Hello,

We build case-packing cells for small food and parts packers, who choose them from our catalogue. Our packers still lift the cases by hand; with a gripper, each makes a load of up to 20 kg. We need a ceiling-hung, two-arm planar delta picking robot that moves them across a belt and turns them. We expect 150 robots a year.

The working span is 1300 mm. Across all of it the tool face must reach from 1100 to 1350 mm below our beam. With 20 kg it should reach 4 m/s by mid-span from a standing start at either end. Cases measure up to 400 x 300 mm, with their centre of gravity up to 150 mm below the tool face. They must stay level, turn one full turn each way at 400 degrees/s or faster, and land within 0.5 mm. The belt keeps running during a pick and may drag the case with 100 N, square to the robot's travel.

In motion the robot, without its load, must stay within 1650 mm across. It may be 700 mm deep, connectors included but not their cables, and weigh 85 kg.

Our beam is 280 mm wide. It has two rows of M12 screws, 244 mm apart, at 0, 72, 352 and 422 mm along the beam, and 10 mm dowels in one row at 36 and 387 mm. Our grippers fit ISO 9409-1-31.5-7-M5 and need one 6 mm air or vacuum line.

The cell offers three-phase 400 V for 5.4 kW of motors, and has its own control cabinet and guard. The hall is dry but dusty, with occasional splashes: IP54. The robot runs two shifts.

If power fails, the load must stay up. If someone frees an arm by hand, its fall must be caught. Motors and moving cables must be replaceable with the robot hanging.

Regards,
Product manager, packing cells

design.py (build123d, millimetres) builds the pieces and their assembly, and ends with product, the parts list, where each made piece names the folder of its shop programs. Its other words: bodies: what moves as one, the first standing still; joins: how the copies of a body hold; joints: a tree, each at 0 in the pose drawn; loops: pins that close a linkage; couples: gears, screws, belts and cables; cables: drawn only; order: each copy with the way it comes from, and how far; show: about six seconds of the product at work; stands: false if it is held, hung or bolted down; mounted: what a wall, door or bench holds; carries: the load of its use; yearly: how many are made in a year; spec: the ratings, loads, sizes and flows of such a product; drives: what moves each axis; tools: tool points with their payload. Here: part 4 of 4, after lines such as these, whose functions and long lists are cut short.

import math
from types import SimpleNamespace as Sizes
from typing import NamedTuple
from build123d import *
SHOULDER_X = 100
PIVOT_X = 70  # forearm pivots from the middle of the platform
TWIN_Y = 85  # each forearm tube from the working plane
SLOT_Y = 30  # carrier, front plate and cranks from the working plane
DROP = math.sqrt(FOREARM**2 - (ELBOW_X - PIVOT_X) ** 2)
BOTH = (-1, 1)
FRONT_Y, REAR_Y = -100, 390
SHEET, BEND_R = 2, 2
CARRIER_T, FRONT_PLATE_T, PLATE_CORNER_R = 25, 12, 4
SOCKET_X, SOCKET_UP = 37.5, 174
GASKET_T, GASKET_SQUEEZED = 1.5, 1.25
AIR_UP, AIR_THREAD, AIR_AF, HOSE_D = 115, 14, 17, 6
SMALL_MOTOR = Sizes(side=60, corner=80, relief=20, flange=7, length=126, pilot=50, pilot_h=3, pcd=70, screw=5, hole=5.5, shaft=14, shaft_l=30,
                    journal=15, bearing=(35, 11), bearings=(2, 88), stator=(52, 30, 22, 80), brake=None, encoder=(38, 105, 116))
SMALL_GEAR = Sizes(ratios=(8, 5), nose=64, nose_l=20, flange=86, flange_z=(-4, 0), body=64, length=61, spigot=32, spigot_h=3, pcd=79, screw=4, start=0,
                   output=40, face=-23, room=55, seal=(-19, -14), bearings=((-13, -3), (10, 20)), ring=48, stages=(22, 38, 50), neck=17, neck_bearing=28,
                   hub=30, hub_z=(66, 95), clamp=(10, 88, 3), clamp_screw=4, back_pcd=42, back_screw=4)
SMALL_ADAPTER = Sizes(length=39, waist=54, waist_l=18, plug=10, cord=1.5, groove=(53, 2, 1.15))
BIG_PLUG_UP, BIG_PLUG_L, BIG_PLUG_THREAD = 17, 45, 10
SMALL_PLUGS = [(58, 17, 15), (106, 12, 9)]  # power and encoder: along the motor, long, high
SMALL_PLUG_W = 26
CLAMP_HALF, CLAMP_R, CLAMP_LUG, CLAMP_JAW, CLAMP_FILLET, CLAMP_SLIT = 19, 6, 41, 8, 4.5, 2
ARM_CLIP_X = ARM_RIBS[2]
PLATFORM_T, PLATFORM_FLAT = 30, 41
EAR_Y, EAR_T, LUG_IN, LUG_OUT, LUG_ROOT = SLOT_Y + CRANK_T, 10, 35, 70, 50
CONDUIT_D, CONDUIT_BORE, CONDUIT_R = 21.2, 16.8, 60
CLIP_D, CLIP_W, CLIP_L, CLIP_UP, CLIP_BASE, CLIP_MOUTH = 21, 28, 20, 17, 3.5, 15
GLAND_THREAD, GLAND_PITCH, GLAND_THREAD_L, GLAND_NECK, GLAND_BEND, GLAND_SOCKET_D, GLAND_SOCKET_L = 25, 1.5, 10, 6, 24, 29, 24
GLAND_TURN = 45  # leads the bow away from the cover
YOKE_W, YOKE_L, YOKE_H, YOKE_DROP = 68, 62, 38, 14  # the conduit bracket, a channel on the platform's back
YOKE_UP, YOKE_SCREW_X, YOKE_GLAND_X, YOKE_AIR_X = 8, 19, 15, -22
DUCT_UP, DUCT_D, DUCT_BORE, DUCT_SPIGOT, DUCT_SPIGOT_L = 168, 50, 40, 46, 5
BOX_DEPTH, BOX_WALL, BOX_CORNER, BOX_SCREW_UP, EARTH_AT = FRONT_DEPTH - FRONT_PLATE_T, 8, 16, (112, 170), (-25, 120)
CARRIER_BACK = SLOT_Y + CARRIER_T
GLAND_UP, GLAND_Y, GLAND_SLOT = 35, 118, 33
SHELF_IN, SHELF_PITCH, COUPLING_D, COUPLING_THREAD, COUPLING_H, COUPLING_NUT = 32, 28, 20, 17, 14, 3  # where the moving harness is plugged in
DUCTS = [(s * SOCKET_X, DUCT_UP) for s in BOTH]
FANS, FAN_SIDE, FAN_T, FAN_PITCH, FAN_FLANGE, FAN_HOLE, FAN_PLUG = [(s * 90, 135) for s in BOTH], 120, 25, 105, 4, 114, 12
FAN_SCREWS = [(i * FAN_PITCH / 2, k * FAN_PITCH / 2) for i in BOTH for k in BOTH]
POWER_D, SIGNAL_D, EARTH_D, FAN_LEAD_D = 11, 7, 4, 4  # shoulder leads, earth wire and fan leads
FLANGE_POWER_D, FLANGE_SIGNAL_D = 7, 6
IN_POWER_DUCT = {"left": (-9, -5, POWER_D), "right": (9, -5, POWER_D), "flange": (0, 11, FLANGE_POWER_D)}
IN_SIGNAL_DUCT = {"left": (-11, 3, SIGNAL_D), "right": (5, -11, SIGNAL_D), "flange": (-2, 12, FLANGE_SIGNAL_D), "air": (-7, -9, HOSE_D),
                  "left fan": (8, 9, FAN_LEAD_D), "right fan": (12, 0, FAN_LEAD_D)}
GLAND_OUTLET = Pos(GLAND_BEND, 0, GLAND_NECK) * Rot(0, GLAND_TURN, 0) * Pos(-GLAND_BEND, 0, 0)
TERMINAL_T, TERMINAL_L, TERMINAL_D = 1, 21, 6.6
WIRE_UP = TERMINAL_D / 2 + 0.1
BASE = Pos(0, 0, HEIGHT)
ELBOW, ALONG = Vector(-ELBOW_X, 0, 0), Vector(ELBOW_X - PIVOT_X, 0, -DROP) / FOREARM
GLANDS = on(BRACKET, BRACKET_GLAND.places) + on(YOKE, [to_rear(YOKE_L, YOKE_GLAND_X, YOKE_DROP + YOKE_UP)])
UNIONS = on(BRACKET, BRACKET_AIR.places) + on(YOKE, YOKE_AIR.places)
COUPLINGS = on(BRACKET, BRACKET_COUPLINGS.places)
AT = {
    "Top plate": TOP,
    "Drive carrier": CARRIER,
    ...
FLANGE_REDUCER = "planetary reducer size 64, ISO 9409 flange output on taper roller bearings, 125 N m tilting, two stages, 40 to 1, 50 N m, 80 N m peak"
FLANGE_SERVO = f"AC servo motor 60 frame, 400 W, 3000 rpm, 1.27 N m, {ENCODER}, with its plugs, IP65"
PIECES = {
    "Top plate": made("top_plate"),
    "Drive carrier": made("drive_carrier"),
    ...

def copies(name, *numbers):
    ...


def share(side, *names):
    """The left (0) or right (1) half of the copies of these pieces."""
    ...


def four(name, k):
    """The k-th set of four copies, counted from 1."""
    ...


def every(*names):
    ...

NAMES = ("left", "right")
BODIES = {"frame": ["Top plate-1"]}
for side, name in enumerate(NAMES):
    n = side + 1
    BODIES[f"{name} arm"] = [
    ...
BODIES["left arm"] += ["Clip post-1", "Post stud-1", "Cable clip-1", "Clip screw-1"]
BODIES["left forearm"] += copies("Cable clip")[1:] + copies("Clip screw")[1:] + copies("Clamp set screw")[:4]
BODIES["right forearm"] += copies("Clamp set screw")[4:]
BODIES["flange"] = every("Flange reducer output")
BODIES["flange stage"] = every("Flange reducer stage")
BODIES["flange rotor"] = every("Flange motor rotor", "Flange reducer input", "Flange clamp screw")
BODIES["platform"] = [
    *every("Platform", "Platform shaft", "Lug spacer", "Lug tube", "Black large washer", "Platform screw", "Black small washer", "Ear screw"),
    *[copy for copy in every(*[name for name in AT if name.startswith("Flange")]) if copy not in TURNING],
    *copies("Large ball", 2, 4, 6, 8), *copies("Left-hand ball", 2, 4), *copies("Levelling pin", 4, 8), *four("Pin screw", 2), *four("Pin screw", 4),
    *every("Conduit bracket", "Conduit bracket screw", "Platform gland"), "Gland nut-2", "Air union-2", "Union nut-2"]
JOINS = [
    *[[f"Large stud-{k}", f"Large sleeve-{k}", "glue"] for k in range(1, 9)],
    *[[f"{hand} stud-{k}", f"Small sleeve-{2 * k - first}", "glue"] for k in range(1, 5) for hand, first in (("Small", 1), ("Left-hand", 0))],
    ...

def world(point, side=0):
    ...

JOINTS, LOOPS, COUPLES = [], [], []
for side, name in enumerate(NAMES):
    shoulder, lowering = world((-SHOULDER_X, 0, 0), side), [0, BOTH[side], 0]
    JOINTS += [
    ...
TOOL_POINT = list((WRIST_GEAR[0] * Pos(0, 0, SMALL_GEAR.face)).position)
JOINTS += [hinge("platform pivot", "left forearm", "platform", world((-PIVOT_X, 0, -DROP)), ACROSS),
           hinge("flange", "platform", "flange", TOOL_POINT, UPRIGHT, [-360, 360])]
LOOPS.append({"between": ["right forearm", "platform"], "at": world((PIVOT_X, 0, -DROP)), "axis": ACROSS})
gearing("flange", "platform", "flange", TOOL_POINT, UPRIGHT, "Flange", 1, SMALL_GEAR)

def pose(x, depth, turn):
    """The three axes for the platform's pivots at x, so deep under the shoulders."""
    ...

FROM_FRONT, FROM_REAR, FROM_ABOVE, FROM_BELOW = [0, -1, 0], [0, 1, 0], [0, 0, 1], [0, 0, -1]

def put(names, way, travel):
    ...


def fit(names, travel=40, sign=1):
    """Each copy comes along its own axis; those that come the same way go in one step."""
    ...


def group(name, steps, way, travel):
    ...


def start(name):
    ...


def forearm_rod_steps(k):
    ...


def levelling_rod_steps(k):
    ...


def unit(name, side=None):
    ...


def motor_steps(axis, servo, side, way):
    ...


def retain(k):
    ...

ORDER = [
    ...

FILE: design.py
    *group("platform", [
        *start("Platform-1"), *put(unit(FLANGE_REDUCER), FROM_BELOW, 130), *fit(every("Flange reducer screw")),
        *motor_steps("Flange", FLANGE_SERVO, None, FROM_ABOVE),
        *fit(copies("Levelling pin", 4, 8)), *fit(four("Pin screw", 2) + four("Pin screw", 4)),
        *put(every("Conduit bracket"), FROM_REAR, 40), *fit(every("Conduit bracket screw"), 12), *fit(["Air union-2"]), *fit(["Union nut-2"], 16),
        *put(every("Lug tube"), FROM_BELOW, 40), *fit(every("Platform shaft"), 180), *fit(every("Lug spacer")),
    ], FROM_FRONT, 60),
    *group("left front rod", forearm_rod_steps(1), FROM_FRONT, 40), *group("right front rod", forearm_rod_steps(4), FROM_FRONT, 40),
    *fit(every("Large washer", "Black large washer")), *fit(every("Elbow screw", "Platform screw")),
    *fit(every("Brace web")), *fit(every("Brace screw"), 130), *fit(every("Clamp set screw")),
    *group("left lower rod", levelling_rod_steps(2), FROM_FRONT, 60), *group("right lower rod", levelling_rod_steps(4), FROM_REAR, 60),
    *retain(3), *retain(6), *fit(every("Black small washer")), *fit(every("Ear screw")),
    # The inserts are wired on the bench; their leads go through the ducts, plugs first, as the connector plate goes on.
    *fit(every("Earth terminal")), *fit(every("Earth screw")), *fit(every("Gasket")),
    *group("connector plate", [
        *start("Connector plate-1"), *fit(every("Air inlet")), *fit(every("Connector housing")), *fit(every("Connector screw")),
        *fit(copies("Coding pin", 1, 2)),
    ], FROM_FRONT, 40), *fit(every("Connector plate screw")), *fit(every("Power grommet", "Signal grommet")),
    *[{"put": share(side, "Shoulder power plug", "Shoulder encoder plug"), "path": [[0, -15, 0], [0, 0, 35], [0, 260, 0]]} for side in (0, 1)],
    *group("gland bracket", [
        *start("Gland bracket-1"), *fit(every("Power coupling socket", "Encoder coupling socket") + ["Air union-1"]),
        *fit(every("Coupling nut") + ["Union nut-1"]),
    ], FROM_REAR, 40), *fit(every("Bracket screw")),
    *fit(every("Cable gland", "Platform gland")), *fit(["Gland nut-1"], 12), {"put": ["Gland nut-2"], "path": [[0, -12, 0], [0, 0, 50]]},
    *fit(every("Power coupling plug", "Encoder coupling plug"), 12),
    *fit(every("Post stud")), *fit(every("Clip post")), *fit(every("Cable clip")), *fit(every("Clip screw")),
    *group("rear cover", [*start("Rear cover-1"), *fit(every("Filter mat"))], FROM_REAR, 380), *fit(copies("Cover screw")[11:]),
    *group("back panel", [
        *start("Back panel-1"), *fit(every("Clinch nut"), 10), *fit(every("Fan filter")), *fit(every("Fan")), *fit(every("Fan screw")),
        *[{"put": [nut], "path": [[0, -7, 0], [math.copysign(20, -side * x), 0, 0]]}
          for k, side in enumerate(BOTH) for nut, (x, _) in zip(share(k, "Fan nut"), FAN_SCREWS)],
    ], FROM_REAR, 40), *fit(every("Back panel screw")),
    *[step for k in (1, 2) for step in group(f"hood {k}", [*start(f"Connector hood-{k}"), *fit([f"Coding pin-{k + 2}"])], FROM_FRONT, 40)],
    *fit(every("Connector lever"), 90), *fit(every("Front cover"), 180, -1), *fit(copies("Cover screw")[:11]),
]

# ================================================================ harness
BACK = (0, 1, 0)
INSERT_Y = FRONT_Y - GASKET_SQUEEZED + 4
LEAD_R, FAN_LEAD_R, STRAND_R = 22, 13, 4.2  # bends of the leads that lie still, and each line's distance from the conduit's axis
BOW_Y, ELBOW_LOOP_Y, LOWER_LOOP_Y = 330, 300, 250  # how far the conduit's three loops stand behind the working plane
OVER_SHELF = 174  # the flange's lines cross to the gland bracket at this height, through the left rib's window
FAN_LOOP_Y, FAN_LOOP_UP, FAN_LOOP_END = (250, 310), 40, 340  # the fan leads' service loop, which hangs between the motors


def bent(radius, *corners):
    """A line through (body, point) corners as (body, point, way) at the ends of its bends; each straight lies on the body of the corner before it."""
    bodies, points = [body for body, _ in corners], [Vector(point) for _, point in corners]
    ways = [(b - a).normalized() for a, b in zip(points, points[1:])]
    course = [(bodies[0], points[0], ways[0])]
    for k, (before, after) in enumerate(zip(ways, ways[1:]), 1):
        lead = radius * math.tan(math.radians(before.get_angle(after)) / 2)
        if lead > 0.1:
            course += [(bodies[k - 1], points[k] - before * lead, before), (bodies[k], points[k] + after * lead, after)]
    return course + [(bodies[-1], points[-1], ways[-1])]


def cable(d, finish, course):
    return {"d": d, "finish": finish,
            "through": [[body, [round(v, 2) for v in world(point)], [round(v, 3) for v in Vector(way)]] for body, point, way in course]}


def in_frame(radius, *points):
    return bent(radius, *[("frame", point) for point in points])


def on_platform(radius, *points):
    return bent(radius, *[("platform", Vector(point) - (0, 0, DROP)) for point in points])


def local(place, z=0):
    return (BASE.inverse() * place * Pos(0, 0, z)).position


def in_duct(side, line, y):
    across, high, _ = (IN_POWER_DUCT, IN_SIGNAL_DUCT)[side][line]
    return DUCTS[side][0] + across, y, DUCT_UP + high


def motor_lead(side, kind, d, finish):
    plug = AT[f"Shoulder {kind} plug"][side]
    points = [in_duct(int(kind == "encoder"), NAMES[side], y) for y in (INSERT_Y, CARRIER_BACK + 5)] + [local(plug, BIG_PLUG_L + z) for z in (15, -10)]
    return cable(d, finish, [("frame", point, BACK) for point in points])


def to_shelf(side, line, end):
    """From a duct to the back of a socket on the gland bracket's shelf."""
    x, _, z = in_duct(side, line, 0)
    return [(x, end.Y, z), (end.X, end.Y, OVER_SHELF), end]


def fan_lead(side):
    """Its loop lets the back panel stand a hand's width off the cover while the fan is plugged in or unplugged."""
    (x, z), y, line = FANS[side], REAR_Y - SHEET - FAN_T / 2, f"{NAMES[side]} fan"
    plug = x - BOTH[side] * (FAN_SIDE / 2 + FAN_PLUG)
    lane = plug - BOTH[side] * (FAN_LEAD_R + 1)
    loop = [(lane, along, FAN_LOOP_UP) for along in FAN_LOOP_Y] + [(lane, FAN_LOOP_END, z)]
    corners = [in_duct(1, line, INSERT_Y), in_duct(1, line, 180), *loop, (lane, y, z), (plug, y, z)]
    return cable(FAN_LEAD_D, "black rubber", in_frame(FAN_LEAD_R, *corners))


# The conduit: a bow behind the left shoulder, a loop behind the elbow, down behind the rear forearm tube, and a loop to the platform
LANE, YOKE_BACK = TWIN_Y + CLAMP_HALF + CLIP_UP, EAR_Y + YOKE_L
GLAND_MOUTH, GLAND_KNEE = (local(GLANDS[0], z) for z in (-GLAND_THREAD_L, GLAND_NECK + GLAND_BEND * math.tan(math.radians(GLAND_TURN / 2))))
BOW_START = local(GLANDS[0] * GLAND_OUTLET, 2 * GLAND_SOCKET_L + 2)
BOW_X = BOW_START.X - 2 * CONDUIT_R - 2
CONDUIT = bent(
    CONDUIT_R, ("frame", local(GLANDS[0] * GLAND_OUTLET, 2)), ("frame", BOW_START), ("frame", (BOW_START.X, BOW_Y, GLAND_UP)),
    ("left arm", (BOW_X, BOW_Y, GLAND_UP / 2)), ("left arm", (BOW_X, LANE, 0)), ("left arm", (-SHOULDER_X - ARM_CLIP_X - 45, LANE, 0)),
    ("left forearm", ELBOW + (-12, 210, 7)), ("left forearm", ELBOW + ALONG * 95 + (0, ELBOW_LOOP_Y, 0)),
    *[("left forearm", ELBOW + ALONG * at + (0, LANE, 0)) for at in (185, 830)], ("platform", (-PIVOT_X - 8, LOWER_LOOP_Y, -DROP - 8)),
    *[("platform", (YOKE_GLAND_X, YOKE_BACK + y, YOKE_UP - DROP)) for y in (83, GLAND_NECK + 2)])
CONDUIT_AXIS = [*in_frame(GLAND_BEND, GLAND_MOUTH, GLAND_KNEE, CONDUIT[0][1])[:-1], *CONDUIT[1:-1],
                ("platform", Vector(YOKE_GLAND_X, YOKE_BACK - GLAND_THREAD_L, YOKE_UP - DROP), CONDUIT[-1][2])]


def strand(turn):
    """A line's course in the conduit: its place beside the axis is carried round each bend."""
    aside, course = Vector(0, 0, STRAND_R).rotate(Axis.X, turn), []
    for (body, point, way), (_, _, before) in zip(CONDUIT_AXIS, CONDUIT_AXIS[:1] + CONDUIT_AXIS):
        if before.get_angle(way) > 1:
            aside = aside.rotate(Axis((0, 0, 0), before.cross(way)), before.get_angle(way))
        course.append((body, point + aside, way))
    return course


def moving_line(d, finish, plug, turn, beyond):
    """From under the shelf, through the conduit, and on across the platform."""
    course = strand(turn)
    first, last = course[0][1], course[-1][1] + (0, 0, DROP)
    shelf = in_frame(3 * d, plug, (plug.X, plug.Y, GLAND_UP + 40), (plug.X, first.Y, first.Z), first)
    return cable(d, finish, shelf[:-1] + course + on_platform(3 * d, last, (last.X, EAR_Y + 22, last.Z), *beyond)[1:])


def to_flange_motor(plug, lane):
    """Past the rear levelling pin, up behind the motor and round into a plug."""
    along, _, high = plug
    x, z = SMALL_MOTOR.side / 2 + high / 2, SMALL_GEAR.length + SMALL_ADAPTER.length - PLATFORM_T / 2 + along
    return [(-24, lane + 17, 38), (-24, lane, 105), (-24, lane, z), (x, lane, z), (x, SMALL_PLUG_W / 2, z)]


WIRE_Y = -SLOT_Y - FRONT_PLATE_T - WIRE_UP
SOCKET_BACKS, UNION_ENDS = [local(place, COUPLING_H - 8) for place in COUPLINGS], [local(UNIONS[0], z) for z in (2, -8)]
# The controller, its three servo drives, the 24 V supply and the two-channel stop circuit stand in a cabinet of their own,
# behind its isolator and a 3 x 16 A breaker; each drive limits its motor's current and heating.
# Left connector, power:
#   drives 1 and 2, 3 x 400 V, 6 A rated and 15 A peak: each shoulder motor by a 4 x 1.5 + 2 x 0.75 mm2 screened lead;
#   brake outputs 1 and 2, 24 V, 0.9 A each: the pair in the same lead; the stop circuit takes torque off and drops both brakes;
#   a hand switch for each shoulder takes its drive's torque off, shorts the motor's windings, and only then frees the brake;
#   drive 3, 3 x 200 V, 2.8 A rated and 8.5 A peak: the flange motor by a 4 x 0.75 mm2 screened lead;
#   protective earth: a 4 mm2 wire, with slack, to its own screw on the front plate, and a core in each motor's lead;
#   all lands under lugs and between frame pieces are left bare. The covers hold sheathed leads only, and are bonded by their screws.
# Right connector, signals: 5 V, 0.2 A and a serial pair from each drive to its encoder, by three screened leads; the encoders need no battery;
#   a further pair in each shoulder lead takes the winding's thermistor to its drive; 24 V, 0.7 A from a 2 A fuse to the two fans.
# Air inlet, 6 bar or vacuum: a 6 mm hose to the union on the platform's back, from which a coiled hose goes to the tool.
# The flange motor's two leads and the hose are of continuous-flex grade from the shelf on, and are changed with their corrugated conduit as one harness.
CABLES = [
    motor_lead(0, "power", POWER_D, "orange rubber"),
    motor_lead(1, "power", POWER_D, "orange rubber"),
    motor_lead(0, "encoder", SIGNAL_D, "green rubber"),
    motor_lead(1, "encoder", SIGNAL_D, "green rubber"),
    cable(FLANGE_POWER_D, "orange rubber", in_frame(LEAD_R, in_duct(0, "flange", INSERT_Y), *to_shelf(0, "flange", SOCKET_BACKS[0]))),
    cable(FLANGE_SIGNAL_D, "green rubber", in_frame(LEAD_R, in_duct(1, "flange", INSERT_Y), *to_shelf(1, "flange", SOCKET_BACKS[1]))),
    cable(HOSE_D, "black plastic", in_frame(3 * HOSE_D, (0, INSERT_Y - 4, AIR_UP), (0, INSERT_Y + 22, AIR_UP), in_duct(1, "air", -SLOT_Y - 26),
                                            *to_shelf(1, "air", UNION_ENDS[0]))),
    cable(CONDUIT_D, "black plastic", CONDUIT),
    moving_line(FLANGE_POWER_D, "black rubber", local(AT["Power coupling plug"][0], BIG_PLUG_L - 10), 0, to_flange_motor(SMALL_PLUGS[0], 43)),
    moving_line(FLANGE_SIGNAL_D, "black rubber", local(AT["Encoder coupling plug"][0], BIG_PLUG_L - 10), -120, to_flange_motor(SMALL_PLUGS[1], 36)),
    moving_line(HOSE_D, "black plastic", UNION_ENDS[1], 120, [(YOKE_AIR_X, y, YOKE_UP) for y in (EAR_Y + 22, YOKE_BACK - 8)]),
    fan_lead(0),
    fan_lead(1),
    cable(EARTH_D, "yellow plastic", in_frame(3 * EARTH_D, *[(-SOCKET_X - 5, INSERT_Y + y, SOCKET_UP + 24) for y in (0, 16)], (-64, -64, 180),
                                              (-64, WIRE_Y, EARTH_AT[1]), (EARTH_AT[0] - TERMINAL_L + 8, WIRE_Y, EARTH_AT[1]))),
]

PICK, PLACE, HIGH, CREST = -650, 650, 790, 700

product = {
    "name": "Two-arm delta picking robot, 1300 mm, 20 kg",
    "yearly": 150,
    "pieces": PIECES,
    "bodies": BODIES,
    "joins": JOINS,
    "joints": JOINTS,
    "loops": LOOPS,
    "couples": COUPLES,
    # Rated: the motor's torque through its ratio and the gears' losses. Peak: the reducer's, to which each drive is limited.
    "drives": [
        *[{"joint": f"{name} shoulder", "by": [f"Shoulder motor stator-{k}", f"Shoulder motor rotor-{k}"], "rated": 235, "peak": 450, "speed": 560,
           "brake": True} for k, name in enumerate(NAMES, 1)],
        {"joint": "flange", "by": ["Flange motor stator-1", "Flange motor rotor-1"], "rated": 45, "peak": 80, "speed": 450, "brake": False},
    ],
    "tools": [{"on": "Flange reducer output-1", "at": TOOL_POINT, "payload_kg": 20}],
    "cables": CABLES,
    "order": ORDER,
    "show": [
        {"move": pose(PICK, HIGH, 0), "seconds": 0.9},
        {"move": pose(PICK, DROP, 0), "seconds": 0.5},
        {"move": pose(PICK, HIGH, 0), "seconds": 0.5},
        {"move": pose(0, CREST, 90), "seconds": 0.7},
        {"move": pose(PLACE, HIGH, 180), "seconds": 0.7},
        {"move": pose(PLACE, DROP, 180), "seconds": 0.5},
        {"move": pose(PLACE, HIGH, 180), "seconds": 0.5},
        {"move": pose(0, DROP, 0), "seconds": 1.2},
    ],
    "carries": [{"on": ["Flange reducer output-1"], "newtons": 240}],
    "stands": False,
    "mounted": ["Top plate-1"],
    # IP54: every open contact lies in the sealed connector box. Behind the rear cover are only sealed drives and plugs, under the fans' filtered
    # overpressure; the front cover hides nothing electric. The covers' seams lap, and have no gaskets.
    "spec": {"grams": 77000, "size": [1343, None, 1121], "mates": [["Flange reducer output-1", "PCD 31.5"]], "volts": 400, "watts": 5400, "ip": 54},
}
